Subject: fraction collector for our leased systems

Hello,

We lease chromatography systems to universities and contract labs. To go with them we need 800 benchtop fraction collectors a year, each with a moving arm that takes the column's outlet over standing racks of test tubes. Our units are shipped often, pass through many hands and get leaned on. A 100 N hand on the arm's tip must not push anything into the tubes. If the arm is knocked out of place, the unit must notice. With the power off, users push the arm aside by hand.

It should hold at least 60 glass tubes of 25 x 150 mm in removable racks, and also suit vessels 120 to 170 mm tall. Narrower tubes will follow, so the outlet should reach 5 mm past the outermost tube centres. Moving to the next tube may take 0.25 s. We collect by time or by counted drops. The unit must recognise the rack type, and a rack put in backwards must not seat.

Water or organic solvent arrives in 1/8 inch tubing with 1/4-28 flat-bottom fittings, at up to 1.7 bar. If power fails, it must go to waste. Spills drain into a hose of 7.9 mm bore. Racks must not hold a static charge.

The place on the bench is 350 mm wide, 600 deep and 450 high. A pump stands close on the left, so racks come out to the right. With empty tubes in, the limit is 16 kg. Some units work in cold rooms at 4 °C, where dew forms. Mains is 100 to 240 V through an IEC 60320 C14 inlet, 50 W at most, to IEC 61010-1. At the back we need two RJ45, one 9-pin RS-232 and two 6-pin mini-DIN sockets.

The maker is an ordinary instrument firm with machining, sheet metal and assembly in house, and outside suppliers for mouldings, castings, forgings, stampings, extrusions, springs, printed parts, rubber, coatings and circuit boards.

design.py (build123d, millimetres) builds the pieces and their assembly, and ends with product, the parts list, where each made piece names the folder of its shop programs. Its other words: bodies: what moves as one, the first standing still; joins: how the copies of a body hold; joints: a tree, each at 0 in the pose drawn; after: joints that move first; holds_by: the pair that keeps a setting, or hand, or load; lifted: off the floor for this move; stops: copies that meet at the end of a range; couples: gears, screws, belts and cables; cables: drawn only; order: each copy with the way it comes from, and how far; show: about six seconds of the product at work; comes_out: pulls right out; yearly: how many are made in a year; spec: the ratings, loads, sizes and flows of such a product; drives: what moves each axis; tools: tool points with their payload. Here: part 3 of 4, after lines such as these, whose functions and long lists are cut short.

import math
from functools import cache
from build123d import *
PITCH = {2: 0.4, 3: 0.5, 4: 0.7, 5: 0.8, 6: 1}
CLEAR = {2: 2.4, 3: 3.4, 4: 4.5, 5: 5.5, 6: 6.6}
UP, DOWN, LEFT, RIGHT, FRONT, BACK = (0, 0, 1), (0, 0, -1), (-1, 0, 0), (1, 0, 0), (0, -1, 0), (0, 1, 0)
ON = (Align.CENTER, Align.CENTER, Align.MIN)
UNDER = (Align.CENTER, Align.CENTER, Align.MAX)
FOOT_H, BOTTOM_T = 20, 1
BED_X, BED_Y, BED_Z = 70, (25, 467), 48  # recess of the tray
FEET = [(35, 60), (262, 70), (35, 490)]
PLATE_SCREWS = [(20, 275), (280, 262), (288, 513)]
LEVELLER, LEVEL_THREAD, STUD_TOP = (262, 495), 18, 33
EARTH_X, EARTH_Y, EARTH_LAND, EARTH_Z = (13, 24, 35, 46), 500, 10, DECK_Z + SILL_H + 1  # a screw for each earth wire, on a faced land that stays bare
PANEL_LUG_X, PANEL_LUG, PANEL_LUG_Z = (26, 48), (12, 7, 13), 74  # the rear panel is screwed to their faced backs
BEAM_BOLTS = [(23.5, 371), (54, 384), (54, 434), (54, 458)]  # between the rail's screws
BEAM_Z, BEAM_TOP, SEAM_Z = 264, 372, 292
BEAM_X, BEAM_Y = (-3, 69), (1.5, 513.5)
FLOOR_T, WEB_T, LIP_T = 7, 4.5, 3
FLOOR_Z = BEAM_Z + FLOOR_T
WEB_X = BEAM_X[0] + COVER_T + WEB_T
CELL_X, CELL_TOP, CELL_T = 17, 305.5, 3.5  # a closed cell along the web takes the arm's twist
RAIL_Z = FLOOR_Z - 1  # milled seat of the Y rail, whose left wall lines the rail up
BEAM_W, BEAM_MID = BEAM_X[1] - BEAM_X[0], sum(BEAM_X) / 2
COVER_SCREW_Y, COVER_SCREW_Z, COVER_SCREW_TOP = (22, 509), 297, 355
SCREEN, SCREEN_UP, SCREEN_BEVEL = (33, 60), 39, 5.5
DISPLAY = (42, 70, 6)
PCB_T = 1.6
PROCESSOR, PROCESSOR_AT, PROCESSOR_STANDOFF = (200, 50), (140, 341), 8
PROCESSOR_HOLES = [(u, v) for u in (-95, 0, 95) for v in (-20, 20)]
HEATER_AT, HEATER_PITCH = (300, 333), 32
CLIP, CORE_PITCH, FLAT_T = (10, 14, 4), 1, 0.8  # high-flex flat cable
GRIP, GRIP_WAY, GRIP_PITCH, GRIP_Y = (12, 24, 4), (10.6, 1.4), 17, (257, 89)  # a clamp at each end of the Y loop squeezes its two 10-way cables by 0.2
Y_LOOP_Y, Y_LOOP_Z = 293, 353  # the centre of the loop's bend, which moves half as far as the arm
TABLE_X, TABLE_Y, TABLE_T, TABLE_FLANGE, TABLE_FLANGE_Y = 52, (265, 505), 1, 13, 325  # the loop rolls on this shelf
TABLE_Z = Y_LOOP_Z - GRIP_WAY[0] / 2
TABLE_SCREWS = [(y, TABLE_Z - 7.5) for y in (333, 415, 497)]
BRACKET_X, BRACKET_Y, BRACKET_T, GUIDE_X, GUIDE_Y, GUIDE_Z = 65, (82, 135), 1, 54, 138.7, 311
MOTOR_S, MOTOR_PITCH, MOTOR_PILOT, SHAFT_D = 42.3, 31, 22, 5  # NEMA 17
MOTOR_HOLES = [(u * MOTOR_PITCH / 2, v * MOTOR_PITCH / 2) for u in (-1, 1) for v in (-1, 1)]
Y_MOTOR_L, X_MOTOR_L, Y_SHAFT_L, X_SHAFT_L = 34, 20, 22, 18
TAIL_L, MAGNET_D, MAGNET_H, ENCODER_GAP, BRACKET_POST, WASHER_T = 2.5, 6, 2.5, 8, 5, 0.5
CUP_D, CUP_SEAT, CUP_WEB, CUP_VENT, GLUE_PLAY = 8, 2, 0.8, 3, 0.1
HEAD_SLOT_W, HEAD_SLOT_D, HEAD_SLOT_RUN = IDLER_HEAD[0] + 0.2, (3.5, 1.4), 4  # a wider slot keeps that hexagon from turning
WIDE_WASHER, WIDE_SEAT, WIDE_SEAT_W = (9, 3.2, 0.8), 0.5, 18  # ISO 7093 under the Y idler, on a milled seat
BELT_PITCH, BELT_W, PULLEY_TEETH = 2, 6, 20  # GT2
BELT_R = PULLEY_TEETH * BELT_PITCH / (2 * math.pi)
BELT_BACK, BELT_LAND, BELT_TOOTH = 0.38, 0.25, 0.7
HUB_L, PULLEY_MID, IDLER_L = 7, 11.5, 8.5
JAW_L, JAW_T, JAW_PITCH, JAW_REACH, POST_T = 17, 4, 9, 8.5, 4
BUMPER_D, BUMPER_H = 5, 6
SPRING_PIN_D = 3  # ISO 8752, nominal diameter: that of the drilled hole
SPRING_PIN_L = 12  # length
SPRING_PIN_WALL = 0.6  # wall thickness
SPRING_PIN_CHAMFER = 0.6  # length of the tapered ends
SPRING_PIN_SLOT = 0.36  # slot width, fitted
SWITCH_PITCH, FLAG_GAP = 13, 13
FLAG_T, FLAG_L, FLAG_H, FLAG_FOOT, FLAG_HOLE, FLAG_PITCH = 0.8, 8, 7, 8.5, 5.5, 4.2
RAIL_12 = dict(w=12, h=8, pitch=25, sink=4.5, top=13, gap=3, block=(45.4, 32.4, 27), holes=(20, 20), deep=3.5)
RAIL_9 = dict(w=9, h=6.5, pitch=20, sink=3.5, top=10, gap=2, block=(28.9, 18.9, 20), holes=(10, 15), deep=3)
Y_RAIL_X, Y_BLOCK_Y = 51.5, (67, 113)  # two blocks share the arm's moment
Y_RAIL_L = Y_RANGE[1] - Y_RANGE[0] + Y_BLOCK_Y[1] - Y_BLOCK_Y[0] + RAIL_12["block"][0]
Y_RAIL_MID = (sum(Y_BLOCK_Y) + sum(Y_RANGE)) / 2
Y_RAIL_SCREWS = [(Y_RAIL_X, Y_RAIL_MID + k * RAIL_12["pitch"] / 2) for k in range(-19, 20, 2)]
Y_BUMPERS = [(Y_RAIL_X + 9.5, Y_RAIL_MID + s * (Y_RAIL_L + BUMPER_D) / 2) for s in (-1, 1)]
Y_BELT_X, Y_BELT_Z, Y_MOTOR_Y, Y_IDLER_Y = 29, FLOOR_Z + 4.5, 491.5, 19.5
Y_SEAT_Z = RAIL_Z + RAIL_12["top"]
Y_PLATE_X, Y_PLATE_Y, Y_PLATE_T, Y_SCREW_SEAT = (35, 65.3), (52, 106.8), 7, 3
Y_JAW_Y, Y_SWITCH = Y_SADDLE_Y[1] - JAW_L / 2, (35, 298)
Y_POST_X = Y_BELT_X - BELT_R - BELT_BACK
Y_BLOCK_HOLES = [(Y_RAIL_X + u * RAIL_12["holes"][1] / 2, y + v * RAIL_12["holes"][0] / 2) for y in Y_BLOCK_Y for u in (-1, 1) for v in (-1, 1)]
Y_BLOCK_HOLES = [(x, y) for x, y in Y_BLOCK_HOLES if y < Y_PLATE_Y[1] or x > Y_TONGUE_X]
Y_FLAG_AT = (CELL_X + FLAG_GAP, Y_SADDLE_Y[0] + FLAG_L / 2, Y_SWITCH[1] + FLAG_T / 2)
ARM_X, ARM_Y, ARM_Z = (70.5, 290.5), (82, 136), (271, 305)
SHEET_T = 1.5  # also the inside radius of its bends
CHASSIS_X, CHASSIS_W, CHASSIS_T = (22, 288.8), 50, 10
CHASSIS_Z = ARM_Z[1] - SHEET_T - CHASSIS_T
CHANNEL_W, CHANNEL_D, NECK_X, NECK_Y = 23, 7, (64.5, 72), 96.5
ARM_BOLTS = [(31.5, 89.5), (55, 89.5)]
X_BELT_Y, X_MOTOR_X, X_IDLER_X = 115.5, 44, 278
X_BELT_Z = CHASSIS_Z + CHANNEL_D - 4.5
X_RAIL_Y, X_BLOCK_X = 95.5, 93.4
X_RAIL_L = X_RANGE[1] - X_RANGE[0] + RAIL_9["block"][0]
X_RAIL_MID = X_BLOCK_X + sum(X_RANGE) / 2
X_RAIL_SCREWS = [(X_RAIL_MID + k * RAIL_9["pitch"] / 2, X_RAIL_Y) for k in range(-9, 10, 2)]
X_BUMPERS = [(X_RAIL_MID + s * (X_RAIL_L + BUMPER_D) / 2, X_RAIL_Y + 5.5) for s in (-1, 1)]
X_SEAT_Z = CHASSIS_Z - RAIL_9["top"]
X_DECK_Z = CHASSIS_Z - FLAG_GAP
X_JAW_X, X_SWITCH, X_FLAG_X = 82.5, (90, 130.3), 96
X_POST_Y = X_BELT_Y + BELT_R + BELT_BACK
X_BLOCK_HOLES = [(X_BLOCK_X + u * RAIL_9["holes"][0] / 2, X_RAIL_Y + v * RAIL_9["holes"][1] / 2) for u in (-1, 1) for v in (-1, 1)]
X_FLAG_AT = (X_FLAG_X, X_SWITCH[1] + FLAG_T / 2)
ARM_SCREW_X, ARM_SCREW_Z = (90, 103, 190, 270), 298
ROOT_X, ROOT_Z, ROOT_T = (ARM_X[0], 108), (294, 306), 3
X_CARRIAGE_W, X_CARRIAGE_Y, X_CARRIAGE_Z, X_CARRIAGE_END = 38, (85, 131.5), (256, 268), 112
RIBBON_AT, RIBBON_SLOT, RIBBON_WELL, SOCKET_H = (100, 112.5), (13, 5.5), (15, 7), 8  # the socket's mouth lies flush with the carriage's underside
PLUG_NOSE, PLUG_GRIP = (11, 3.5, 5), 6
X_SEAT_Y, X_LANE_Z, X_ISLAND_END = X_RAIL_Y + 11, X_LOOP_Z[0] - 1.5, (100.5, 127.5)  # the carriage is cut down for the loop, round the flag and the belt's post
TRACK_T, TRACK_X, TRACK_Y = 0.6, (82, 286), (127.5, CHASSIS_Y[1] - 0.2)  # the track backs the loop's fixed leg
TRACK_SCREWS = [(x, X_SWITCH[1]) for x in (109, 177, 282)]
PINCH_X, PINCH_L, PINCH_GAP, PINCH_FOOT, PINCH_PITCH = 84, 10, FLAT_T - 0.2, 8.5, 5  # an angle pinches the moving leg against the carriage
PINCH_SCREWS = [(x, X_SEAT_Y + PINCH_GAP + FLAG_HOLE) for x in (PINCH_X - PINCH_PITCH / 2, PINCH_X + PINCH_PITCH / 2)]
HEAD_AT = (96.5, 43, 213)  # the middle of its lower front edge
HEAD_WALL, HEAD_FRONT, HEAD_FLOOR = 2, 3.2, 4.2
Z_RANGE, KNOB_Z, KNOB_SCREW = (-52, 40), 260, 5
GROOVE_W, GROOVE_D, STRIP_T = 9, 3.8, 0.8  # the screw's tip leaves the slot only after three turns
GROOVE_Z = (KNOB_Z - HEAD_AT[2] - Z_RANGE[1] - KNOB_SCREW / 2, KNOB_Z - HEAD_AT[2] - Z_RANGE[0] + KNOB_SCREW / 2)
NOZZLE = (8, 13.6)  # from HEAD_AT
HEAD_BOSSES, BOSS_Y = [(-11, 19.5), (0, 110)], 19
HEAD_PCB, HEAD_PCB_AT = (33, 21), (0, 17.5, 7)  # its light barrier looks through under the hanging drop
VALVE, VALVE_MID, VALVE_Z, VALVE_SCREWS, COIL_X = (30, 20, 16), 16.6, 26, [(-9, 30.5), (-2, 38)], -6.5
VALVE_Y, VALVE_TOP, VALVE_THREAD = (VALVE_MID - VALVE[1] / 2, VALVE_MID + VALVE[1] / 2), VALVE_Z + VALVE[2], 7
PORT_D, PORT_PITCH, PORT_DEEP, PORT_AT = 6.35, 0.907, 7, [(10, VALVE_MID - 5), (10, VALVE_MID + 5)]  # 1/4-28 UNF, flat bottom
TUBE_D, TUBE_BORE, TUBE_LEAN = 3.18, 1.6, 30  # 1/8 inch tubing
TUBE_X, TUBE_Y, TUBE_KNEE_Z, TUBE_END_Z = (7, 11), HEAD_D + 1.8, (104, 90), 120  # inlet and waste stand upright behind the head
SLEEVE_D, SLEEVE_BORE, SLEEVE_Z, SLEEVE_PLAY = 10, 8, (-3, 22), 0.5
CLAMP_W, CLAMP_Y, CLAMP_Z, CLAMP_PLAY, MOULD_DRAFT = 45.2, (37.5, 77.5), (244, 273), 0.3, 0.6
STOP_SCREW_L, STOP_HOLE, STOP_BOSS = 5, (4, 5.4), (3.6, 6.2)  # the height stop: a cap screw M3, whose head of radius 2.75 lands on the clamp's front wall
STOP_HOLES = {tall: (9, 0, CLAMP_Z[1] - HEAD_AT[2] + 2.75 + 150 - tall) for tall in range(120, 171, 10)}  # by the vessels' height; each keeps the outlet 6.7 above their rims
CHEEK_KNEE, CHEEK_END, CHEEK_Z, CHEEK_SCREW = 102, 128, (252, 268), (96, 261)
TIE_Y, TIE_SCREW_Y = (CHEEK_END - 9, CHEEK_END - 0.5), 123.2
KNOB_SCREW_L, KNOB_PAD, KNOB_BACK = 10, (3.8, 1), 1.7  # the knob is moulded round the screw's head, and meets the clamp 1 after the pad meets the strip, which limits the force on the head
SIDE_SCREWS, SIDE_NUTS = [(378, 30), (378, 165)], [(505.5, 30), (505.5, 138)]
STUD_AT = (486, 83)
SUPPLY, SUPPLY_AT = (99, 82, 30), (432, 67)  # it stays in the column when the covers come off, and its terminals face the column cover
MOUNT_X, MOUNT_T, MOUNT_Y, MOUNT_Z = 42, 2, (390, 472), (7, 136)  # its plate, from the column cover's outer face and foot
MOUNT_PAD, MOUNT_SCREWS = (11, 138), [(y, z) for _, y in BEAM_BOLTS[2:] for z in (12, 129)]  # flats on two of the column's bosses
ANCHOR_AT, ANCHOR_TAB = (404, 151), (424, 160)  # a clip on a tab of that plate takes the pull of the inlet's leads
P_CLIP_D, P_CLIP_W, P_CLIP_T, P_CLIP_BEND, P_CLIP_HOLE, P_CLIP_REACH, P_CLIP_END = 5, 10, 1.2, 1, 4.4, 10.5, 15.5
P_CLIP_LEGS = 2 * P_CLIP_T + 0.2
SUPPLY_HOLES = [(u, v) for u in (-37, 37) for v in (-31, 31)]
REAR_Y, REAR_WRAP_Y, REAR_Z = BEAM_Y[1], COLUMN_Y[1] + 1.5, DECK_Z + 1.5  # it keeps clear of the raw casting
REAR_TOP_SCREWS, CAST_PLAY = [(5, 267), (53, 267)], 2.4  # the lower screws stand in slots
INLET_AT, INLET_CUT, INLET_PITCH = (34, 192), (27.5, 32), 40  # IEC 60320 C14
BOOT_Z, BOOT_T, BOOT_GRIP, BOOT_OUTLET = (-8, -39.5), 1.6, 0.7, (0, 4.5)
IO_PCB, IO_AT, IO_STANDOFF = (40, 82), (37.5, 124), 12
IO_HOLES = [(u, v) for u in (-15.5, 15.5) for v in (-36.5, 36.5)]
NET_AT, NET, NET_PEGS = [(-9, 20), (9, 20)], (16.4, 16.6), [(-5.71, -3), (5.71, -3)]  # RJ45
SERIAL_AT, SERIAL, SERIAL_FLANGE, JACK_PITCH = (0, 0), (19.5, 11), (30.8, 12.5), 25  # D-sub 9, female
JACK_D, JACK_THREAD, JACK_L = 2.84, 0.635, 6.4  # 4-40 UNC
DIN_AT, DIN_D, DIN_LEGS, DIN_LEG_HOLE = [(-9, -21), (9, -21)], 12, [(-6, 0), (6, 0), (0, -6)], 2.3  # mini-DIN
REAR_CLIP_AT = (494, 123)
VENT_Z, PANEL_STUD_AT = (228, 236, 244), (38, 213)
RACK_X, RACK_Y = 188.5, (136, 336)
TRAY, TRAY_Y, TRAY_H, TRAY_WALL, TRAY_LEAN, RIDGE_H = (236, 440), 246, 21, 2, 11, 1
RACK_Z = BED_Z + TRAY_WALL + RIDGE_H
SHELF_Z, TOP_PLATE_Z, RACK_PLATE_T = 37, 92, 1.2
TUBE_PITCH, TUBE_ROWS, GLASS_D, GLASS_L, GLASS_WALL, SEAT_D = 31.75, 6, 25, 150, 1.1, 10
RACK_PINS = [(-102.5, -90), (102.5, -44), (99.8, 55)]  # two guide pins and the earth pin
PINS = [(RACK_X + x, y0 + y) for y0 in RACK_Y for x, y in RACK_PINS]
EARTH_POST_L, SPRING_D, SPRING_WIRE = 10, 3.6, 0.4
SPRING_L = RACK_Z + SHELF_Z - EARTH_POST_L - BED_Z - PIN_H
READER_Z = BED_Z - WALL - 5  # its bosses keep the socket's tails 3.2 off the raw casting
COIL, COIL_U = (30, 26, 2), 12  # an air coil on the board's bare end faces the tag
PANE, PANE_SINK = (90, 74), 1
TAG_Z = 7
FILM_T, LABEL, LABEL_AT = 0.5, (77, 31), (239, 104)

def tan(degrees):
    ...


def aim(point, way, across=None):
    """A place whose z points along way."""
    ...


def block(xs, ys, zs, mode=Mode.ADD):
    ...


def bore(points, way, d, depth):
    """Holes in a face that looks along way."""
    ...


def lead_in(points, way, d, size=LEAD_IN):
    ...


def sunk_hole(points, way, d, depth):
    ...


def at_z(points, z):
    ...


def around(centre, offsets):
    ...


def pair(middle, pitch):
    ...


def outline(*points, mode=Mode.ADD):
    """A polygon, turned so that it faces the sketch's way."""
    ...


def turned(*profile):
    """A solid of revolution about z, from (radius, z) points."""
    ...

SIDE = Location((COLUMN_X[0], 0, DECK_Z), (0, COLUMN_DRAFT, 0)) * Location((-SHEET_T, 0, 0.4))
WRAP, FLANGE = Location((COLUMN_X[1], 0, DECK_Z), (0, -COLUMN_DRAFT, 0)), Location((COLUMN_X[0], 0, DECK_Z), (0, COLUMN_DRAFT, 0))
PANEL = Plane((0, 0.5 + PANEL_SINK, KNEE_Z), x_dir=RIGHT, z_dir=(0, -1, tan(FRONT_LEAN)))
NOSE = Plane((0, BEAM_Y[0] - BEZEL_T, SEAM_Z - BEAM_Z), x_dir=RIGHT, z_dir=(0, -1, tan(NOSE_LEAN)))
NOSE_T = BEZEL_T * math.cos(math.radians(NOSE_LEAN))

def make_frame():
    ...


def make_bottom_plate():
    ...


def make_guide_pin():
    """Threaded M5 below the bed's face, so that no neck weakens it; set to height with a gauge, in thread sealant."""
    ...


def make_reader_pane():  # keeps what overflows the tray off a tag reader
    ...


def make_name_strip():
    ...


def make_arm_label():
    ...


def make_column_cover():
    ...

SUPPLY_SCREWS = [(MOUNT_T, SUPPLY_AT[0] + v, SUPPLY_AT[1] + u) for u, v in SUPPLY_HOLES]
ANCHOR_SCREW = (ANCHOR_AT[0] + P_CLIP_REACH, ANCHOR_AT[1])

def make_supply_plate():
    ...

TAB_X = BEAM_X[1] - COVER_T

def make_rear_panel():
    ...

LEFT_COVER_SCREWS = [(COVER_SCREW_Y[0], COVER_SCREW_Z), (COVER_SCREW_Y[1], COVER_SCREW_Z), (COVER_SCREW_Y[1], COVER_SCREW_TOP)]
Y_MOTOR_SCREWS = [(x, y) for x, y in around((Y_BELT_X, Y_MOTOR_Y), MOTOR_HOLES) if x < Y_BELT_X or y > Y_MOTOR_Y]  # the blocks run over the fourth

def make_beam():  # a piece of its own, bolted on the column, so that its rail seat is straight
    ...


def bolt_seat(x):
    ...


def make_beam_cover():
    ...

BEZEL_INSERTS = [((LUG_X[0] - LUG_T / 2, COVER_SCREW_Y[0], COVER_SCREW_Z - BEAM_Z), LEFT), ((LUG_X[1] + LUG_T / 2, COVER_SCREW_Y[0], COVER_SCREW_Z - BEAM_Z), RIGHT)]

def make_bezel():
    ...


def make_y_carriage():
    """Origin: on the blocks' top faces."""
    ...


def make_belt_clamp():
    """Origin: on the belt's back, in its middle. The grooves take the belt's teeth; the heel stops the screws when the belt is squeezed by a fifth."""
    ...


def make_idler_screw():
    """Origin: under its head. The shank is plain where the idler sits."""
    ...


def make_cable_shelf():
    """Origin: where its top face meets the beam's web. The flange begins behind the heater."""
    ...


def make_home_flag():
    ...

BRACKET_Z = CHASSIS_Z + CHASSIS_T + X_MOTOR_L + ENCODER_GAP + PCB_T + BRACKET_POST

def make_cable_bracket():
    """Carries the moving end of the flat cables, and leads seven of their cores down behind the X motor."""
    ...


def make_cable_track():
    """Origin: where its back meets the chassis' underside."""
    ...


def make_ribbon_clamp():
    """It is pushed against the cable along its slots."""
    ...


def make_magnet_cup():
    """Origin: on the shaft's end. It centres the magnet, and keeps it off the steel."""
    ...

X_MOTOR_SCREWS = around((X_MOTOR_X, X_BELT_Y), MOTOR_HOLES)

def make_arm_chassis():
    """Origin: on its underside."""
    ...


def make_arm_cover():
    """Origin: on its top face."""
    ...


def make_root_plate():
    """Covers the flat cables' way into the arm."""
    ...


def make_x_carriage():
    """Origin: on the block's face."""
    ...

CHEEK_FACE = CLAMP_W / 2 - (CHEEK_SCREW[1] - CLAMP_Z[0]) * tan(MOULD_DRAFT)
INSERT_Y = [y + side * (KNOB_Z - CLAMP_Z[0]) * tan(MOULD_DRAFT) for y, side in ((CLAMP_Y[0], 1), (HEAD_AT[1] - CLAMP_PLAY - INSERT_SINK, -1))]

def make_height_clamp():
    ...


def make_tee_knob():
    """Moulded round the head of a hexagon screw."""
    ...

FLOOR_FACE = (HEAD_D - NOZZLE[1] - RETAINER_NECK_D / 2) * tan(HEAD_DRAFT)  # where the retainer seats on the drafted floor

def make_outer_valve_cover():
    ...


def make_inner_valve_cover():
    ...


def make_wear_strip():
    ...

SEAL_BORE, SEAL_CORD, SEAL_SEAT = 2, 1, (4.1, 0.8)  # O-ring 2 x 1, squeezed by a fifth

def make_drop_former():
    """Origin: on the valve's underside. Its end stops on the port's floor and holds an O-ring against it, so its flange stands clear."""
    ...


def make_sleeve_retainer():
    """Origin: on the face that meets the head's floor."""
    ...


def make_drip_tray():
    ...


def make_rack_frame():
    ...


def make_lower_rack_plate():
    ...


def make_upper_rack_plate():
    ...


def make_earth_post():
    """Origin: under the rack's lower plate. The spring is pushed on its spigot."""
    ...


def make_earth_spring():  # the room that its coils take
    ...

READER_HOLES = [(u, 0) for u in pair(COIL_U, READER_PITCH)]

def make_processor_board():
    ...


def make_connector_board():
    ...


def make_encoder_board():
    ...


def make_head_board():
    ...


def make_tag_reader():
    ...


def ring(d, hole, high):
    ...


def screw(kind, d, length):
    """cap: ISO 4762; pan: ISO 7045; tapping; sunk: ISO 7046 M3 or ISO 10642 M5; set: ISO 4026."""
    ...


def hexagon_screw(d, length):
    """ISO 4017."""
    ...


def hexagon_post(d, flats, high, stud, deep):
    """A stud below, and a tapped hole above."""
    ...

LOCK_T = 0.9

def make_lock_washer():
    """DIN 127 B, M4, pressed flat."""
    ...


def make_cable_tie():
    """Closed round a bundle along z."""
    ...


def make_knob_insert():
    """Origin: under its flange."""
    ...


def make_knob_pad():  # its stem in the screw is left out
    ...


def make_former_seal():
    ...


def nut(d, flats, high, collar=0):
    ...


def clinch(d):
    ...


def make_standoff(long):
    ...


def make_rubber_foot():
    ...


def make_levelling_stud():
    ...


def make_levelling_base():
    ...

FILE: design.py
def motor_case(length):
    """Origin: the flange's face; the shaft points up."""
    with BuildPart() as case:
        Box(MOTOR_S, MOTOR_S, length, align=UNDER)
        chamfer(case.edges().filter_by(Axis.Z), 4.5)
        with BuildSketch(Plane.XY.offset(-5)) as stack:  # the laminations stand a little back from the end caps
            Rectangle(MOTOR_S + 2, MOTOR_S + 2)
            with BuildSketch(mode=Mode.SUBTRACT) as core:
                Rectangle(MOTOR_S - 0.4, MOTOR_S - 0.4)
                chamfer(core.vertices(), 6)
        extrude(amount=11 - length, mode=Mode.SUBTRACT)
        Cylinder(MOTOR_PILOT / 2, 2, align=ON)
        chamfer(case.edges().group_by(Axis.Z)[-1], 0.5)
        bore([(0, 0, 2)], UP, SHAFT_D + 0.1, length + 2)
        bore(at_z(MOTOR_HOLES, 0), UP, 3, 4.5)
        bore(at_z(MOTOR_HOLES, -length), DOWN, 3, 7)
    return case.part


def motor_shaft(length, out):
    r = SHAFT_D / 2
    with BuildPart() as shaft:
        add(turned((0, -length - TAIL_L), (r, -length - TAIL_L), (r, out - 0.3), (r - 0.3, out), (0, out)))
        block((r - 0.5, r), (-r, r), (out - 15, out), Mode.SUBTRACT)
    return shaft.part


def toothed_rim(z):
    with BuildPart() as rim:
        with BuildSketch(Plane.XY.offset(z - 3.5)):
            Circle(BELT_R - BELT_LAND)
            with PolarLocations(BELT_R - BELT_LAND, PULLEY_TEETH):
                outline((0.3, 0.75), (-0.75, 0.4), (-0.75, -0.4), (0.3, -0.75), mode=Mode.SUBTRACT)
        extrude(amount=7)
    return rim.part


def make_pulley():
    """Origin: the hub's end."""
    with BuildPart() as pulley:
        Cylinder(8, HUB_L + 1, align=ON)
        add(toothed_rim(PULLEY_MID))
        with Locations((0, 0, PULLEY_MID + 3.5)):
            Cylinder(8, 1, align=ON)
        bore([(0, 0, 0)], DOWN, SHAFT_D, 16)
        lead_in([(0, 0, 16)], UP, SHAFT_D)
        bore([(8, 0, HUB_L / 2)], RIGHT, 3, 8)
        bore([(0, -8, HUB_L / 2)], FRONT, 3, 8)
    return pulley.part


def make_idler_wheel():
    with BuildPart() as wheel:
        add(toothed_rim(IDLER_L / 2))
        with Locations((0, 0, 0.25), (0, 0, IDLER_L - 0.75)):
            Cylinder(8, 0.5, align=ON)
        bore([(0, 0, 0)], DOWN, 6.1, IDLER_L)
    return wheel.part


def make_idler_sleeve():
    return ring(6, 3.05, IDLER_L)

def belt(span):
    """Endless, round pulleys at the origin and at x = span."""
    half = math.pi * BELT_R

    def point(s, h):
        s %= 2 * (span + half)
        flip, s = (-1, s - span - half) if s >= span + half else (1, s)
        a = max(s - span, 0) / BELT_R
        x, y = min(s, span) - span / 2 + (BELT_R + h) * math.sin(a), (BELT_R + h) * math.cos(a)
        return span / 2 + flip * x, flip * y, -BELT_W / 2
    tooth = [(-0.6, 0), (-0.3, BELT_TOOTH), (0.3, BELT_TOOTH), (0.6, 0)]
    inside = [point(k * BELT_PITCH + u, -BELT_LAND - depth) for k in range(round(span) + PULLEY_TEETH) for u, depth in tooth]
    with BuildSketch(Plane.XY.offset(-BELT_W / 2)) as back:
        with Locations((span / 2, 0)):
            SlotCenterToCenter(span, 2 * (BELT_R + BELT_BACK))
    with BuildPart() as loop:
        extrude(Face(back.sketch.face().outer_wire(), [Wire.make_polygon(inside)]), amount=BELT_W, dir=UP, clean=False)
    return loop.part


def make_spring_pin_pin():
    with BuildPart() as pin:
        with Locations((0, 0, -SPRING_PIN_L / 2)):
            Cylinder(SPRING_PIN_D / 2, SPRING_PIN_L)
            chamfer(pin.edges().filter_by(GeomType.CIRCLE), SPRING_PIN_CHAMFER, 0.5 * SPRING_PIN_WALL)
            Cylinder(SPRING_PIN_D / 2 - SPRING_PIN_WALL, SPRING_PIN_L, mode=Mode.SUBTRACT)
        with Locations((0, -SPRING_PIN_D / 2, -SPRING_PIN_L / 2)):
            Box(SPRING_PIN_SLOT, SPRING_PIN_D, SPRING_PIN_L, mode=Mode.SUBTRACT)
    return pin.part


def rail_section(size, play):
    w, h = size["w"] / 2 + play, size["h"]
    side = [(w, -play), (w, h * 0.45), (w - 0.9, h * 0.58), (w - 0.9, h * 0.68), (w, h * 0.8), (w, h + play)]
    outline(*side, *[(-y, z) for y, z in side[::-1]])


def profile_rail(size, length):
    with BuildPart() as rail:
        with BuildSketch(Plane.YZ):
            rail_section(size, 0)
        extrude(amount=length / 2, both=True)
        with Locations((0, 0, size["h"])):
            with GridLocations(size["pitch"], 1, int((length - 20) // size["pitch"]) + 1, 1):
                CounterBoreHole(3.5 / 2, 3, size["sink"])
    return rail.part


def rail_block(size):
    long, steel, wide = size["block"]
    with BuildPart() as car:
        block(pair(0, steel), pair(0, wide), (size["gap"], size["top"]))
        block(pair(0, long), pair(0, wide - 0.6), (size["gap"], size["top"] - 0.4))
        with BuildSketch(Plane.YZ):
            rail_section(size, 0.05)
        extrude(amount=long / 2, both=True, mode=Mode.SUBTRACT)
        bore(block_holes(size), UP, 3, size["deep"])
    return car.part


def block_holes(size):
    return [(x, y, size["top"]) for x in pair(0, size["holes"][0]) for y in pair(0, size["holes"][1])]


def make_home_switch():
    """The flag passes along x."""
    with BuildPart() as switch:
        block(pair(0, 18), pair(0, 6), (0, 2))
        block(pair(0, 5), pair(0, 6), (2, 9))
        block(pair(0, 5), pair(0, 2.6), (4, 9), Mode.SUBTRACT)
        bore([(x, 0, 2) for x in pair(0, SWITCH_PITCH)], UP, 2.2, 2)
    return switch.part


def make_display():
    with BuildPart() as display:
        Box(*DISPLAY, align=UNDER)
        block(pair(0, 18), (-28, -22), (-DISPLAY[2] - 2, -DISPLAY[2]))  # socket of the ribbon
    return display.part


def make_heater():
    with BuildPart() as heater:
        block(pair(0, HEATER_PITCH + 8), pair(0, 20), (0, 2))
        block(pair(0, HEATER_PITCH - 9), pair(0, 16), (2, 8))
        bore([(x, 0, 2) for x in pair(0, HEATER_PITCH)], UP, CLEAR[3], 2)
    return heater.part


def make_cable_clip():
    """The cables pass along x."""
    with BuildPart() as clip:
        Box(*CLIP, align=ON)
        block(pair(0, CLIP[0]), pair(0, 11), (1, 3), Mode.SUBTRACT)
    return clip.part


def make_cable_clamp():
    """The cables pass along x, between it and the face that it is screwed to."""
    with BuildPart() as clamp:
        with BuildSketch():
            RectangleRounded(*GRIP[:2], 3)
        extrude(amount=GRIP[2])
        block(pair(0, GRIP[0]), pair(0, GRIP_WAY[0]), (0, GRIP_WAY[1]), Mode.SUBTRACT)
        fillet(clamp.edges().filter_by(Axis.Y).filter_by_position(Axis.Z, 0.5, GRIP[2] - 0.5), 2)
        bore([(0, y, GRIP[2]) for y in pair(0, GRIP_PITCH)], UP, CLEAR[3], GRIP[2])
    return clamp.part


def make_p_clip():
    """Drawn closed. The cable runs along y; the screw is at +x."""
    t = P_CLIP_T
    r, b = (P_CLIP_D + t) / 2, P_CLIP_BEND + t / 2  # to the middle of the band: the loop, the upper leg's bend
    centre, upper = r + t / 2, P_CLIP_LEGS - t / 2
    fall = math.degrees(math.asin((centre - upper - b) / (r + b)))
    knee = (r + b) * math.cos(math.radians(fall))
    with BuildPart() as band:
        with BuildLine(Plane.XZ) as path:
            Line((P_CLIP_END, t / 2), (0, t / 2))
            CenterArc((0, centre), r, -90, -270 - fall)
            CenterArc((knee, upper + b), b, 180 - fall, 90 + fall)
            Line((knee, upper), (P_CLIP_END, upper))
        with BuildSketch(Plane((P_CLIP_END, 0, t / 2), x_dir=BACK, z_dir=LEFT)):
            Rectangle(P_CLIP_W, t)
        sweep(path=path.line)
        bore([(P_CLIP_REACH, 0, P_CLIP_LEGS)], UP, P_CLIP_HOLE, P_CLIP_LEGS)
        fillet(band.edges().filter_by(Axis.Z).group_by(Axis.X)[-1], 0.4 * P_CLIP_W)
    return band.part


def make_power_supply():
    """Origin: the middle of its base; the terminals lie at +x."""
    long, wide, high = SUPPLY
    edge = long / 2 - 17
    with BuildPart() as supply:
        block((-long / 2, edge), pair(0, wide), (0, high))
        block(pair(0, long), pair(0, wide), (0, 4))
        block((edge, long / 2 - 2), (-38, 11), (0, high - 13))
        with Locations(*[(edge + 7.5, -37.25 + 9.5 * k, 0) for k in range(6)]):
            Box(15, 1.5, high - 5, align=ON)
        with Locations(*[(edge + 8.5, -32.5 + 9.5 * k, high - 13) for k in range(5)]):
            Cylinder(3.3, 2.5, align=ON)
        with Locations((-8.5, 0, high)):
            with GridLocations(8, 8, 8, 8):
                Cylinder(2.5, 2, mode=Mode.SUBTRACT)
        bore(at_z(SUPPLY_HOLES, 0), DOWN, 3, 3.6)
    return supply.part


def make_terminal_cover():
    """Clips on the barriers of the supply's terminals."""
    edge, top = SUPPLY[0] / 2 - 17, SUPPLY[2] - 5
    with BuildPart() as cover:
        block((edge, edge + 15), (-39, 12), (top - 4, top + 1))
        block((edge, edge + 15), (-38, 11), (top - 4, top), Mode.SUBTRACT)
    return cover.part


def make_inlet_boot():
    """Pushed over the inlet's back and its three receptacles. It is drawn as sold; the inlet stretches it by a twentieth."""
    wide, high = (side - 0.4 - 2 * BOOT_GRIP for side in INLET_CUT)
    with BuildPart() as boot:
        for grow, end, mode in ((BOOT_T, BOOT_Z[1], Mode.ADD), (0, BOOT_Z[1] + BOOT_T, Mode.SUBTRACT)):
            with BuildSketch(Plane.XY.offset(BOOT_Z[0])):
                RectangleRounded(wide + 2 * grow, high + 2 * grow, 2.3 - BOOT_GRIP + grow)
            extrude(amount=end - BOOT_Z[0], mode=mode)
        bore([(*BOOT_OUTLET, BOOT_Z[1])], DOWN, 9, BOOT_T)
    return boot.part


def make_mains_inlet():
    with BuildPart() as inlet:
        with BuildSketch():
            RectangleRounded(31, 36, 2)
            SlotCenterToCenter(INLET_PITCH, 10)
        extrude(amount=3)
        with BuildSketch():
            RectangleRounded(INLET_CUT[0] - 0.4, INLET_CUT[1] - 0.4, 2.3)
        extrude(amount=-24)
        with BuildSketch(Plane.XY.offset(3)):
            outline((-12.3, -3.3), (12.3, -3.3), (12.3, 8.3), (7.3, 13.3), (-7.3, 13.3), (-12.3, 8.3))
        extrude(amount=-16.5, mode=Mode.SUBTRACT)
        with Locations((-7, 3, -14), (7, 3, -14), (0, 7, -14)):
            Box(2, 4, 15.5, align=ON)
            Box(0.8, 4.8, 18, align=UNDER)
        with BuildSketch(Plane.XY.offset(3)):  # fuse drawer
            with Locations((0, -10.2)):
                Rectangle(24, 8)
                Rectangle(23, 7, mode=Mode.SUBTRACT)
        extrude(amount=-1.5, mode=Mode.SUBTRACT)
        sunk_hole([(x, 0, 3) for x in pair(0, INLET_PITCH)], UP, 3, 3)
    return inlet.part


def make_network_socket():
    with BuildPart() as socket:
        Box(*NET, 16, align=ON)
        block(pair(0, 11.8), (-3, 4), (3, 16), Mode.SUBTRACT)
        block(pair(0, 6), (-6, -3), (5, 16), Mode.SUBTRACT)
        with Locations(*NET_PEGS):
            Cylinder(3 / 2, 2.5, align=UNDER)
    return socket.part


JACK_HOLES = [(x, 0, IO_STANDOFF - SHEET_T) for x in pair(0, JACK_PITCH)]


def make_serial_socket():
    with BuildPart() as socket:
        Box(*SERIAL_FLANGE, IO_STANDOFF - SHEET_T, align=ON)
        bore(JACK_HOLES, UP, JACK_D, JACK_L)
        with BuildSketch() as shell:
            outline((-8.6, 4), (-7.2, -4), (7.2, -4), (8.6, 4))
            fillet(shell.vertices(), 2.3)
        extrude(amount=IO_STANDOFF + 4.5)
        bore([(2.77 * (k / 2 - 2), 1.42 * (-1) ** k, IO_STANDOFF + 4.5) for k in range(9)], UP, 1.1, 5)
    return socket.part


def make_din_socket():
    with BuildPart() as socket:
        Cylinder(DIN_D / 2, IO_STANDOFF + 1, align=ON)
        with Locations((0, 0, IO_STANDOFF - 5)):
            add(ring(10, 8.6, 6), mode=Mode.SUBTRACT)
        bore([(x, y, IO_STANDOFF + 1) for x, y in ((1.3, 2), (-1.3, 2), (3, 0), (-3, 0), (1.3, -2), (-1.3, -2))], UP, 1, 5)
    return socket.part


def make_earth_tag():
    with BuildPart() as tag:
        add(ring(8, 4.3, 0.8))
        block((3, 8), pair(0, 3.6), (0, 0.8))
        with Locations(aim((7, 0, 2.2), RIGHT)):
            Cylinder(2.2, 9, align=ON)
    return tag.part


def make_diverter_valve():  # its poppet is left out, so all three ports lie open
    """In the head's coordinates: inlet and waste on top, the outlet to the drop former below."""
    with BuildPart() as valve:
        block(pair(0, VALVE[0]), VALVE_Y, (VALVE_Z, VALVE_TOP))
        with Locations((COIL_X, VALVE_MID, VALVE_TOP)):
            Cylinder(19.1 / 2, 32, align=ON)
        bore(at_z(PORT_AT, VALVE_TOP), UP, PORT_D, PORT_DEEP)
        bore([(*NOZZLE, VALVE_Z)], DOWN, PORT_D, PORT_DEEP)
        bore(at_z(PORT_AT, VALVE_TOP), UP, TUBE_BORE, VALVE[2] / 2 + 0.5)
        bore([(*NOZZLE, VALVE_Z)], DOWN, TUBE_BORE, VALVE[2] / 2 + 0.5)
        block((NOZZLE[0] - 1, PORT_AT[0][0] + 1), (PORT_AT[0][1] - 1, PORT_AT[1][1] + 1), pair(VALVE_Z + VALVE[2] / 2, 1.2), Mode.SUBTRACT)
        bore([(x, VALVE_Y[1], z) for x, z in VALVE_SCREWS], BACK, 3, VALVE_THREAD)
    return valve.part


FERRULE_H = 2


def make_ferrule():
    return turned((TUBE_D / 2, 0), (2.6, 0), (2.6, FERRULE_H), (TUBE_D / 2, FERRULE_H))


def make_tube_nut():
    b, s = TUBE_D / 2 + 0.05, PORT_D / 2
    return turned((b, 0), (s - 0.5, 0), (s, 0.5), (s, 8), (4.2, 8), (4.2, 17), (b, 17))


def make_valve_tube(k):  # it ends at the head's top; in use it runs on to the column or the waste bottle
    """From a port of the valve through the inner cover and up its back, in the head's coordinates."""
    port, upright, knee = PORT_AT[k], (TUBE_X[k], TUBE_Y), TUBE_KNEE_Z[k]
    with BuildPart() as tube:
        with BuildLine():
            FilletPolyline((*port, VALVE_TOP - PORT_DEEP), (*port, knee - math.dist(port, upright) / tan(TUBE_LEAN)), (*upright, knee), (*upright, TUBE_END_Z), radius=5 * TUBE_D)
        with BuildSketch(Plane.XY.offset(VALVE_TOP - PORT_DEEP)):
            with Locations(port):
                Circle(TUBE_D / 2)
                Circle(TUBE_BORE / 2, mode=Mode.SUBTRACT)
        sweep()
    return tube.part


def make_ribbon_plug():
    """Ends the arm's flat cable. Origin: its mouth, which looks down; its collar stops it in the carriage."""
    with BuildPart() as socket:
        with BuildSketch():
            SlotOverall(*RIBBON_SLOT)
        extrude(amount=SOCKET_H)
        chamfer(socket.edges().group_by(Axis.Z)[0], 0.4)
        with BuildSketch(Plane.XY.offset(SOCKET_H)):
            SlotOverall(RIBBON_WELL[0] - 0.5, RIBBON_WELL[1] - 0.5)
        extrude(amount=1.5)
        with BuildSketch():
            SlotOverall(*PLUG_NOSE[:2])
        extrude(amount=PLUG_NOSE[2], mode=Mode.SUBTRACT)
    return socket.part


def make_head_plug():
    """Ends the head's ribbon, and hangs under the carriage where fingers reach it."""
    with BuildPart() as plug:
        for size, long in ((PLUG_NOSE[:2], PLUG_NOSE[2]), (RIBBON_SLOT, -PLUG_GRIP)):
            with BuildSketch():
                SlotOverall(*size)
            extrude(amount=long)
        chamfer(plug.edges().group_by(Axis.Z)[-1], 0.4)
    return plug.part


def make_test_tube():
    r, inner = GLASS_D / 2, GLASS_D / 2 - GLASS_WALL
    with BuildPart() as tube:
        with BuildSketch(Plane.XZ):
            with BuildLine():
                Polyline((r, r), (r, GLASS_L), (inner, GLASS_L), (inner, r))
                RadiusArc((inner, r), (0, GLASS_WALL), inner)
                Line((0, GLASS_WALL), (0, 0))
                RadiusArc((0, 0), (r, r), -r)
            make_face()
        revolve(axis=Axis.Z)
    return tube.part


# ================================ Places ================================
Y_MOTOR = aim((Y_BELT_X, Y_MOTOR_Y, BEAM_Z), UP, RIGHT)
X_MOTOR = aim((X_MOTOR_X, X_BELT_Y, CHASSIS_Z + CHASSIS_T), DOWN, RIGHT)
MOTOR_BACKS = [Y_MOTOR * Pos(0, 0, -Y_MOTOR_L), X_MOTOR * Pos(0, 0, -X_MOTOR_L)]
ENCODERS = [back * Pos(0, 0, -ENCODER_GAP - PCB_T) * Rot(0, 0, turn) for back, turn in zip(MOTOR_BACKS, (0, 180))]
PULLEYS = [aim((Y_BELT_X, Y_MOTOR_Y, Y_BELT_Z + PULLEY_MID), DOWN, RIGHT), Pos(X_MOTOR_X, X_BELT_Y, X_BELT_Z - PULLEY_MID)]
IDLERS = [Pos(Y_BELT_X, Y_IDLER_Y, FLOOR_Z - WIDE_SEAT + WIDE_WASHER[2]), Pos(X_IDLER_X, X_BELT_Y, CHASSIS_Z + CHANNEL_D - WASHER_T - IDLER_L)]
JAWS = [aim((Y_POST_X, Y_JAW_Y, Y_BELT_Z), DOWN, BACK), aim((X_JAW_X, X_POST_Y, X_BELT_Z), UP, LEFT)]
SWITCHES = [aim((CELL_X, *Y_SWITCH), RIGHT, BACK), aim((*X_SWITCH, CHASSIS_Z), DOWN, RIGHT)]
FLAGS = [aim(Y_FLAG_AT, LEFT, DOWN), aim((*X_FLAG_AT, X_DECK_Z), UP, FRONT)]
BUMPERS = [aim(p, UP, BACK) for p in at_z(Y_BUMPERS, RAIL_Z)] + [aim(p, DOWN, RIGHT) for p in at_z(X_BUMPERS, CHASSIS_Z)]
BEZEL = Pos(BEAM_MID, 0, BEAM_Z)
SCREEN_PLACE = BEZEL * NOSE.offset(-NOSE_T).location * Pos(0, SCREEN_UP)
BOARD = aim((WEB_X - WEB_T + PROCESSOR_STANDOFF, *PROCESSOR_AT), RIGHT, BACK)
HEATER = aim((WEB_X, *HEATER_AT), RIGHT, BACK)
GRIPS = [aim((WEB_X, GRIP_Y[0], Y_LOOP_Z), RIGHT, BACK), aim((BRACKET_X - BRACKET_T, GRIP_Y[1], Y_LOOP_Z), LEFT, BACK)]
CLIPS = [aim((GUIDE_X, GUIDE_Y, GUIDE_Z), BACK, UP), WRAP * aim((-SHEET_T, *REAR_CLIP_AT), LEFT, UP)]
MOUNT = SIDE * Pos(MOUNT_X - MOUNT_T, 0, 0)
SUPPLY_PLACE, ANCHOR = MOUNT * aim((0, *SUPPLY_AT), LEFT, UP), MOUNT * aim((0, *ANCHOR_AT), LEFT, BACK)
REAR_FACE = REAR_Y + SHEET_T
INLET = aim((INLET_AT[0], REAR_FACE, INLET_AT[1]), BACK, LEFT)
IO_BOARD = aim((IO_AT[0], REAR_FACE - IO_STANDOFF - PCB_T, IO_AT[1]), BACK, LEFT)
EARTHS, COVER_EARTH = [aim((x, EARTH_Y, EARTH_Z), UP, FRONT) for x in EARTH_X], SIDE * aim((SHEET_T, *STUD_AT), RIGHT, DOWN)
PANEL_EARTH = aim((PANEL_STUD_AT[0], REAR_Y, PANEL_STUD_AT[1]), FRONT, LEFT)
TIES = [SUPPLY_PLACE * aim((SUPPLY[0] / 2 + 8, -27.75 + 9.5 * k, SUPPLY[2] - 8), RIGHT, UP) for k in (0, 3)]  # bind live to neutral, and plus to minus
READERS = [aim((RACK_X - COIL_U, y, READER_Z), DOWN, RIGHT) for y in RACK_Y]
RACKS = [Pos(RACK_X, y, RACK_Z) for y in RACK_Y]
TUBE_SINK = GLASS_D / 2 - math.sqrt(GLASS_D ** 2 - SEAT_D ** 2) / 2
HEAD = Pos(*HEAD_AT)
KNOB_AT = (HEAD_AT[0], HEAD_AT[1] + GROOVE_D - STRIP_T - KNOB_PAD[1] - KNOB_SCREW_L, KNOB_Z)
KNOB_LOOSE, KNOB_OUT, TAG_T = 120, 360 * math.ceil((KNOB_AT[1] + KNOB_SCREW_L - INSERT_Y[0]) / PITCH[KNOB_SCREW]), 1.5


def spot(place, *point):
    return tuple((place * Pos(*point)).position)


if __name__ == "__main__":
    m2_pan, m3_pan, m3_pan_8, m3_cap_8 = screw("pan", 2, 6), screw("pan", 3, 6), screw("pan", 3, 8), screw("cap", 3, 8)
    guide_pin, foot, reader, encoder = make_guide_pin(), make_rubber_foot(), make_tag_reader(), make_encoder_board()
    pulley, idler, sleeve, jaw = make_pulley(), make_idler_wheel(), make_idler_sleeve(), make_belt_clamp()
    switch, flag, bumper, magnet = make_home_switch(), make_home_flag(), ring(BUMPER_D, SPRING_PIN_D, BUMPER_H), turned((0, 0), (MAGNET_D / 2, 0), (MAGNET_D / 2, MAGNET_H), (0, MAGNET_H))
    rack, lower_plate, upper_plate, tube = make_rack_frame(), make_lower_rack_plate(), make_upper_rack_plate(), make_test_tube()
    post, spring, tag = make_earth_post(), make_earth_spring(), ring(20, 2.4, TAG_T)
    long_post, short_post, cup = hexagon_post(3, 5.5, ENCODER_GAP, 6, 6), hexagon_post(3, 5.5, BRACKET_POST, 6, 3.5), make_magnet_cup()
    board_standoff, lock_washer, tie, insert = make_standoff(PROCESSOR_STANDOFF), make_lock_washer(), make_cable_tie(), turned((1.5, -4), (2, -4), (2, 0), (1.5, 0))
    lock_nut, clinch_nut, standoff = nut(3, 5.5, 2.4, 1.6), clinch(3), make_standoff(IO_STANDOFF)
    network, din, ferrule, tube_nut = make_network_socket(), make_din_socket(), make_ferrule(), make_tube_nut()
    washer, stop_pin, pane = ring(7, 3.2, WASHER_T), make_spring_pin_pin(), make_reader_pane()
    earth_stud, earth_nut = turned((0, 0), (2, 0), (2, 9.5), (1.55, 10), (0, 10)), nut(4, 7, 3.2)
    idler_screw, m2_pan_5, clamp_stud = make_idler_screw(), screw("pan", 2, 5), turned((0, 0), (1.5, 0), (1.5, 7.65), (1.15, 8), (0, 8))
    assembly = Compound(children=[
        Location() * make_frame(),  # Frame-1
        *[Pos(*p, BED_Z) * guide_pin for p in PINS],  # Guide pin
        *[place * reader for place in READERS],  # Tag reader
        *[place * Pos(COIL_U, 0, -COIL[2]) * ring(*COIL) for place in READERS],  # Reader coil
        *[place * Pos(*p, PCB_T) * m3_pan_8 for place in READERS for p in READER_HOLES],  # Reader screw
        *[Pos(RACK_X, y, BED_Z - PANE_SINK) * pane for y in RACK_Y],  # Reader pane
        Pos(0, 0, FOOT_H) * make_bottom_plate(),  # Bottom plate-1
        *[aim((*p, FOOT_H), DOWN) * screw("pan", 4, 8) for p in PLATE_SCREWS],  # Bottom plate screw
        *[Pos(*p, FOOT_H) * foot for p in FEET],  # Rubber foot
        *[aim((*p, FOOT_H - 5.6), DOWN) * screw("pan", 5, 16) for p in FEET],  # Foot screw
        Pos(*LEVELLER) * make_levelling_stud(),  # Levelling stud-1
        Pos(*LEVELLER) * make_levelling_base(),  # Levelling base-1
        PANEL.location * make_name_strip(),  # Name strip-1
        *[place * make_earth_tag() for place in (*EARTHS, COVER_EARTH, PANEL_EARTH)],  # Earth tag
        *[place * Pos(0, 0, 0.8) * lock_washer for place in (*EARTHS, COVER_EARTH, PANEL_EARTH)],  # Earth washer
        *[place * Pos(0, 0, 0.8 + LOCK_T) * screw("pan", 4, 8) for place in EARTHS],  # Earth screw

        Pos(0, 0, BEAM_Z) * make_beam(),  # Beam-1
        *[Pos(x, y, bolt_seat(x)) * screw("sunk", 5, 16) for x, y in BEAM_BOLTS],  # Beam screw
        aim((Y_RAIL_X, Y_RAIL_MID, RAIL_Z), UP, BACK) * profile_rail(RAIL_12, Y_RAIL_L),  # Y rail-1
        *[aim((Y_RAIL_X, y, RAIL_Z), UP, BACK) * rail_block(RAIL_12) for y in Y_BLOCK_Y],  # Y block
        *[Pos(*p, RAIL_Z + RAIL_12["h"] - RAIL_12["sink"]) * m3_cap_8 for p in Y_RAIL_SCREWS],  # Y rail screw
        Y_MOTOR * motor_case(Y_MOTOR_L),  # Y motor-1
        Y_MOTOR * motor_shaft(Y_MOTOR_L, Y_SHAFT_L),  # Y motor shaft-1
        *[Pos(*p, RAIL_Z) * screw("cap", 3, 10) for p in Y_MOTOR_SCREWS],  # Y motor screw
        aim((Y_BELT_X, Y_IDLER_Y, BEAM_Z + HEAD_SLOT_D[0]), DOWN, BACK) * idler_screw,  # Y idler screw-1
        Pos(Y_BELT_X, Y_IDLER_Y, FLOOR_Z - WIDE_SEAT) * ring(*WIDE_WASHER),  # Y idler washer-1
        aim((Y_BELT_X, Y_IDLER_Y, Y_BELT_Z), UP, BACK) * belt(Y_MOTOR_Y - Y_IDLER_Y),  # Y belt-1
        Pos(0, 0, Y_SEAT_Z) * make_y_carriage(),  # Y carriage-1
        *[Pos(*p, Y_SEAT_Z + Y_SCREW_SEAT) * screw("cap", 3, 6) for p in Y_BLOCK_HOLES],  # Y carriage screw

        Pos(0, 0, CHASSIS_Z) * make_arm_chassis(),  # Arm chassis-1
        *[Pos(*p, CHASSIS_Z + CHASSIS_T) * screw("cap", 4, 16) for p in ARM_BOLTS],  # Arm bolt
        aim((X_RAIL_MID, X_RAIL_Y, CHASSIS_Z), DOWN, RIGHT) * profile_rail(RAIL_9, X_RAIL_L),  # X rail-1
        aim((X_BLOCK_X, X_RAIL_Y, CHASSIS_Z), DOWN, RIGHT) * rail_block(RAIL_9),  # X block-1
        *[aim((*p, CHASSIS_Z - RAIL_9["h"] + RAIL_9["sink"]), DOWN) * m3_cap_8 for p in X_RAIL_SCREWS],  # X rail screw
        X_MOTOR * motor_case(X_MOTOR_L),  # X motor-1
        X_MOTOR * motor_shaft(X_MOTOR_L, X_SHAFT_L),  # X motor shaft-1
        *[aim((*p, CHASSIS_Z), DOWN) * screw("cap", 3, 14) for p in X_MOTOR_SCREWS],  # X motor screw
        Pos(X_IDLER_X, X_BELT_Y, CHASSIS_Z + CHASSIS_T - HEAD_SLOT_D[1]) * idler_screw,  # X idler screw-1
        IDLERS[1] * Pos(0, 0, IDLER_L) * washer,  # X idler washer-1
        Pos(X_MOTOR_X, X_BELT_Y, X_BELT_Z) * belt(X_IDLER_X - X_MOTOR_X),  # X belt-1
        Pos(0, 0, X_SEAT_Z) * make_x_carriage(),  # X carriage-1
        *[aim((*p, X_CARRIAGE_Z[0]), DOWN) * screw("cap", 3, 30) for p in X_BLOCK_HOLES],  # X carriage screw
        Pos(*RIBBON_AT, X_CARRIAGE_Z[0]) * make_ribbon_plug(),  # Ribbon plug-1
        Pos(*RIBBON_AT, X_CARRIAGE_Z[0]) * make_head_plug(),  # Head plug-1
        Pos(PINCH_X, X_SEAT_Y + PINCH_GAP, X_LANE_Z) * make_ribbon_clamp(),  # Ribbon clamp-1
        *[Pos(*p, X_LANE_Z + FLAG_T) * m2_pan_5 for p in PINCH_SCREWS],  # Ribbon clamp screw
        Pos(0, TRACK_Y[1], CHASSIS_Z) * make_cable_track(),  # Cable track-1
        *[aim((*p, CHASSIS_Z - TRACK_T), DOWN) * m2_pan_5 for p in TRACK_SCREWS],  # Track screw
        Pos(0, 0, ARM_Z[1]) * make_arm_cover(),  # Arm cover-1
        aim((0, ARM_Y[1] + ROOT_T, ROOT_Z[0]), FRONT, RIGHT) * make_root_plate(),  # Root plate-1

        *[aim((x, ARM_Y[1] + ROOT_T, ARM_SCREW_Z), BACK) * screw("pan", 3, 10) for x in ARM_SCREW_X[:2]],  # Root plate screw
        *[aim((x, ARM_Y[1], ARM_SCREW_Z), BACK) * m3_pan for x in ARM_SCREW_X[2:]],  # Arm cover screw
        Pos(*LABEL_AT, ARM_Z[1]) * make_arm_label(),  # Arm label-1

        *[back * aim((0, 0, -TAIL_L), DOWN) * cup for back in MOTOR_BACKS],  # Magnet cup
        *[back * aim((0, 0, -TAIL_L - CUP_WEB), DOWN) * magnet for back in MOTOR_BACKS],  # Encoder magnet
        *[back * aim((*p, 0), DOWN) * long_post for back in MOTOR_BACKS for p in MOTOR_HOLES],  # Encoder spacer
        *[place * encoder for place in ENCODERS],  # Encoder board
        *[place * aim((u, v, 0), DOWN) * m3_pan for place in ENCODERS for u, v in MOTOR_HOLES if place is ENCODERS[0] or u > 0],  # Encoder screw
        *[ENCODERS[1] * aim((u, v, 0), DOWN) * short_post for u, v in MOTOR_HOLES if u < 0],  # Bracket post
        *[ENCODERS[1] * aim((u, v, -BRACKET_POST - BRACKET_T), DOWN) * screw("pan", 3, 4) for u, v in MOTOR_HOLES if u < 0],  # Bracket screw
        *[place * pulley for place in PULLEYS],  # Pulley
        *[place * aim((x, y, HUB_L / 2), (x, y, 0)) * screw("set", 3, 5) for place in PULLEYS for x, y in ((7, 0), (0, -7.5))],  # Set screw
        *[place * sleeve for place in IDLERS],  # Idler sleeve
        *[place * idler for place in IDLERS],  # Idler wheel
        *[place * lock_nut for place in (IDLERS[0] * Pos(0, 0, IDLER_L), IDLERS[1] * Rot(180, 0, 0))],  # Idler nut
        *[place * jaw for place in JAWS],  # Belt clamp
        *[place * aim((x, -POST_T, -JAW_REACH), FRONT) * screw("sunk", 3, 8) for place in JAWS for x in pair(0, JAW_PITCH)],  # Belt clamp screw
        *[place * switch for place in SWITCHES],  # Home switch
        *[place * Pos(x, 0, 2) * m2_pan for place in SWITCHES for x in pair(0, SWITCH_PITCH)],  # Switch screw
        *[place * flag for place in FLAGS],  # Home flag
        *[place * Pos(FLAG_HOLE, y, FLAG_T) * m2_pan_5 for place in FLAGS for y in pair(0, FLAG_PITCH)],  # Flag screw
        *[place * bumper for place in BUMPERS],  # Bumper
        *[place * Pos(0, 0, BUMPER_H) * Rot(0, 0, 90) * stop_pin for place in BUMPERS],  # Stop pin

        Pos(HEAD_AT[0], 0, CLAMP_Z[0]) * make_height_clamp(),  # Height clamp-1
        *[aim((HEAD_AT[0] + s * (CHEEK_FACE + 0.03), *CHEEK_SCREW), (s, 0, 0)) * screw("sunk", 3, 10) for s in (-1, 1)],  # Cheek screw
        aim((HEAD_AT[0], TIE_SCREW_Y, CHEEK_Z[0]), DOWN) * screw("pan", 3, 10),  # Tie screw-1
        aim((HEAD_AT[0], INSERT_Y[1], KNOB_Z), BACK) * make_knob_insert(),  # Knob insert-1
        aim(KNOB_AT, FRONT, RIGHT) * hexagon_screw(KNOB_SCREW, KNOB_SCREW_L),  # Knob screw-1
        aim(KNOB_AT, FRONT, RIGHT) * Pos(0, 0, -KNOB_SCREW_L) * make_knob_pad(),  # Knob pad-1
        aim(KNOB_AT, FRONT, RIGHT) * Pos(0, 0, -KNOB_BACK) * make_tee_knob(),  # Tee knob-1
        HEAD * make_outer_valve_cover(),  # Outer valve cover-1
        HEAD * aim((0, GROOVE_D, sum(GROOVE_Z) / 2), FRONT, UP) * make_wear_strip(),  # Wear strip-1
        *[HEAD * aim(p, FRONT) * insert for p in STOP_HOLES.values()],  # Stop insert
        HEAD * aim(STOP_HOLES[GLASS_L], FRONT) * screw("cap", 3, STOP_SCREW_L),  # Height stop-1
        HEAD * make_inner_valve_cover(),  # Inner valve cover-1
        *[HEAD * aim((x, BOSS_Y + HEAD_WALL, z), BACK) * screw("tapping", 2.9, 9.5) for x, z in HEAD_BOSSES],  # Head screw
        HEAD * make_diverter_valve(),  # Diverter valve-1
        *[HEAD * aim((x, VALVE_Y[1] + HEAD_WALL, z), BACK) * m3_pan_8 for x, z in VALVE_SCREWS],  # Valve screw
        *[HEAD * Pos(*p, VALVE_TOP - PORT_DEEP) * ferrule for p in PORT_AT],  # Ferrule
        *[HEAD * Pos(*p, VALVE_TOP - PORT_DEEP + FERRULE_H) * tube_nut for p in PORT_AT],  # Tube nut
        HEAD * make_valve_tube(0),  # Inlet tube-1
        HEAD * make_valve_tube(1),  # Waste tube-1
        HEAD * Pos(*NOZZLE, VALVE_Z) * make_drop_former(),  # Drop former-1
        HEAD * Pos(*NOZZLE, VALVE_Z + PORT_DEEP - SEAL_SEAT[1] / 2) * make_former_seal(),  # Former seal-1
        HEAD * Pos(*HEAD_PCB_AT) * make_head_board(),  # Head board-1
        HEAD * Pos(*NOZZLE, SLEEVE_Z[0]) * ring(SLEEVE_D, SLEEVE_BORE, SLEEVE_Z[1] - SLEEVE_Z[0]),  # Glass sleeve-1
        HEAD * Pos(*NOZZLE, FLOOR_FACE) * make_sleeve_retainer(),  # Sleeve retainer-1

        *[BOARD * Pos(*p, -PROCESSOR_STANDOFF) * board_standoff for p in PROCESSOR_HOLES],  # Board spacer
        BOARD * make_processor_board(),  # Processor board-1
        *[BOARD * Pos(*p, PCB_T) * m3_pan for p in PROCESSOR_HOLES],  # Board screw
        HEATER * make_heater(),  # Heater-1
        *[HEATER * Pos(x, 0, 2) * m3_pan for x in pair(0, HEATER_PITCH)],  # Heater screw
        *[place * make_cable_clip() for place in CLIPS],  # Cable clip
        aim((BRACKET_X, X_BELT_Y, BRACKET_Z), UP, LEFT) * make_cable_bracket(),  # Cable bracket-1
        *[place * make_cable_clamp() for place in GRIPS],  # Cable clamp
        *[GRIPS[0] * Pos(0, v, GRIP[2]) * m3_pan_8 for v in pair(0, GRIP_PITCH)],  # Cable clamp screw
        *[GRIPS[1] * Pos(0, v, -BRACKET_T) * clamp_stud for v in pair(0, GRIP_PITCH)],  # Cable clamp stud
        *[GRIPS[1] * Pos(0, v, GRIP[2]) * nut(3, 5.5, 2.4) for v in pair(0, GRIP_PITCH)],  # Cable clamp nut
        Pos(WEB_X, 0, TABLE_Z) * make_cable_shelf(),  # Cable shelf-1
        *[aim((WEB_X + TABLE_T, *p), RIGHT) * screw("pan", 3, 5) for p in TABLE_SCREWS],  # Shelf screw
        Pos(0, 0, BEAM_Z) * make_beam_cover(),  # Beam cover-1
        BEZEL * make_bezel(),  # Bezel-1
        *[BEZEL * aim(p, way) * insert for p, way in BEZEL_INSERTS],  # Bezel insert
        SCREEN_PLACE * make_display(),  # Touch screen-1
        aim((BEAM_X[0], COVER_SCREW_Y[0], COVER_SCREW_Z), LEFT) * screw("sunk", 3, 10),  # Bezel screw-1
        *[place * screw("sunk", 3, 6) for place in [aim((BEAM_X[0], *p), LEFT) for p in LEFT_COVER_SCREWS[1:]] + [aim((BEAM_X[1], y, COVER_SCREW_Z), RIGHT) for y in COVER_SCREW_Y]],  # Beam cover screw

        SIDE * make_column_cover(),  # Column cover-1
        *[SIDE * aim((0, y, z), LEFT) * m3_pan for y, z in SIDE_SCREWS + SIDE_NUTS],  # Column cover screw
        *[place * clinch_nut for place in [SIDE * aim((2 * SHEET_T, *p), RIGHT) for p in SIDE_NUTS] + [aim((TAB_X - SHEET_T, COVER_SCREW_Y[1], COVER_SCREW_Z), LEFT)]],  # Clinch nut
        *[place * Pos(0, 0, -SHEET_T) * earth_stud for place in (COVER_EARTH, PANEL_EARTH)],  # Earth stud
        *[place * Pos(0, 0, 0.8 + LOCK_T) * earth_nut for place in (COVER_EARTH, PANEL_EARTH)],  # Earth nut
        MOUNT * make_supply_plate(),  # Supply plate-1
        *[MOUNT * aim((0, *p), LEFT) * m3_pan_8 for p in MOUNT_SCREWS],  # Supply plate screw
        ANCHOR * make_p_clip(),  # Mains clip-1
        MOUNT * aim((MOUNT_T, *ANCHOR_SCREW), RIGHT) * clinch(4),  # Mains clip nut-1
        ANCHOR * Pos(P_CLIP_REACH, 0, P_CLIP_LEGS) * ring(9, 4.3, 0.8),  # Mains clip washer-1
        ANCHOR * Pos(P_CLIP_REACH, 0, P_CLIP_LEGS + 0.8) * screw("pan", 4, 8),  # Mains clip screw-1
        SUPPLY_PLACE * make_power_supply(),  # Power supply-1
        SUPPLY_PLACE * make_terminal_cover(),  # Terminal cover-1
        *[place * tie for place in TIES],  # Cable tie
        *[MOUNT * aim(p, RIGHT) * screw("sunk", 3, 5) for p in SUPPLY_SCREWS],  # Supply screw
        Pos(0, REAR_Y, 0) * make_rear_panel(),  # Rear panel-1
        *[aim((x, REAR_FACE, z), BACK) * m3_pan for x, z in REAR_TOP_SCREWS],  # Rear panel screw
        *[aim((x, REAR_FACE, PANEL_LUG_Z), BACK) * m3_pan_8 for x in PANEL_LUG_X],  # Panel foot screw
        INLET * make_mains_inlet(),  # Mains inlet-1
        INLET * make_inlet_boot(),  # Inlet boot-1
        *[INLET * Pos(x, 0, 3) * screw("sunk", 3, 10) for x in pair(0, INLET_PITCH)],  # Inlet screw
        *[INLET * aim((x, 0, -SHEET_T), DOWN) * lock_nut for x in pair(0, INLET_PITCH)],  # Inlet nut
        *[IO_BOARD * Pos(*p, PCB_T + IO_STANDOFF) * Rot(180, 0, 0) * standoff for p in IO_HOLES],  # Standoff
        IO_BOARD * make_connector_board(),  # Connector board-1
        *[IO_BOARD * aim((*p, 0), DOWN) * m3_pan for p in IO_HOLES],  # Connector board screw
        *[IO_BOARD * Pos(*p, PCB_T) * network for p in NET_AT],  # Network socket
        IO_BOARD * Pos(*SERIAL_AT, PCB_T) * make_serial_socket(),  # Serial socket-1
        *[IO_BOARD * Pos(*p, PCB_T + IO_STANDOFF) * hexagon_post(JACK_D, 4.75, 4.8, JACK_L, 3.5) for p in around(SERIAL_AT, [h[:2] for h in JACK_HOLES])],  # Jack screw
        *[IO_BOARD * Pos(*p, PCB_T) * din for p in DIN_AT],  # DIN socket

        Pos(RACK_X, TRAY_Y, BED_Z) * make_drip_tray(),  # Drip tray-1
        *[place * rack for place in RACKS],  # Rack frame
        *[place * Pos(0, 0, SHELF_Z) * lower_plate for place in RACKS],  # Lower rack plate
        *[place * Pos(0, 0, TOP_PLATE_Z) * upper_plate for place in RACKS],  # Upper rack plate
        *[place * Pos(*RACK_PINS[2], SHELF_Z) * post for place in RACKS],  # Earth post
        *[place * Pos(*RACK_PINS[2], SHELF_Z + RACK_PLATE_T) * m3_pan for place in RACKS],  # Earth post screw
        *[place * Pos(*RACK_PINS[2], SHELF_Z - EARTH_POST_L - SPRING_L) * spring for place in RACKS],  # Earth spring
        *[place * Pos(0, 0, TAG_Z) * tag for place in RACKS],  # Rack tag
        *[place * Pos(0, 0, TAG_Z + TAG_T) * screw("tapping", 2.2, 6.5) for place in RACKS],  # Tag screw
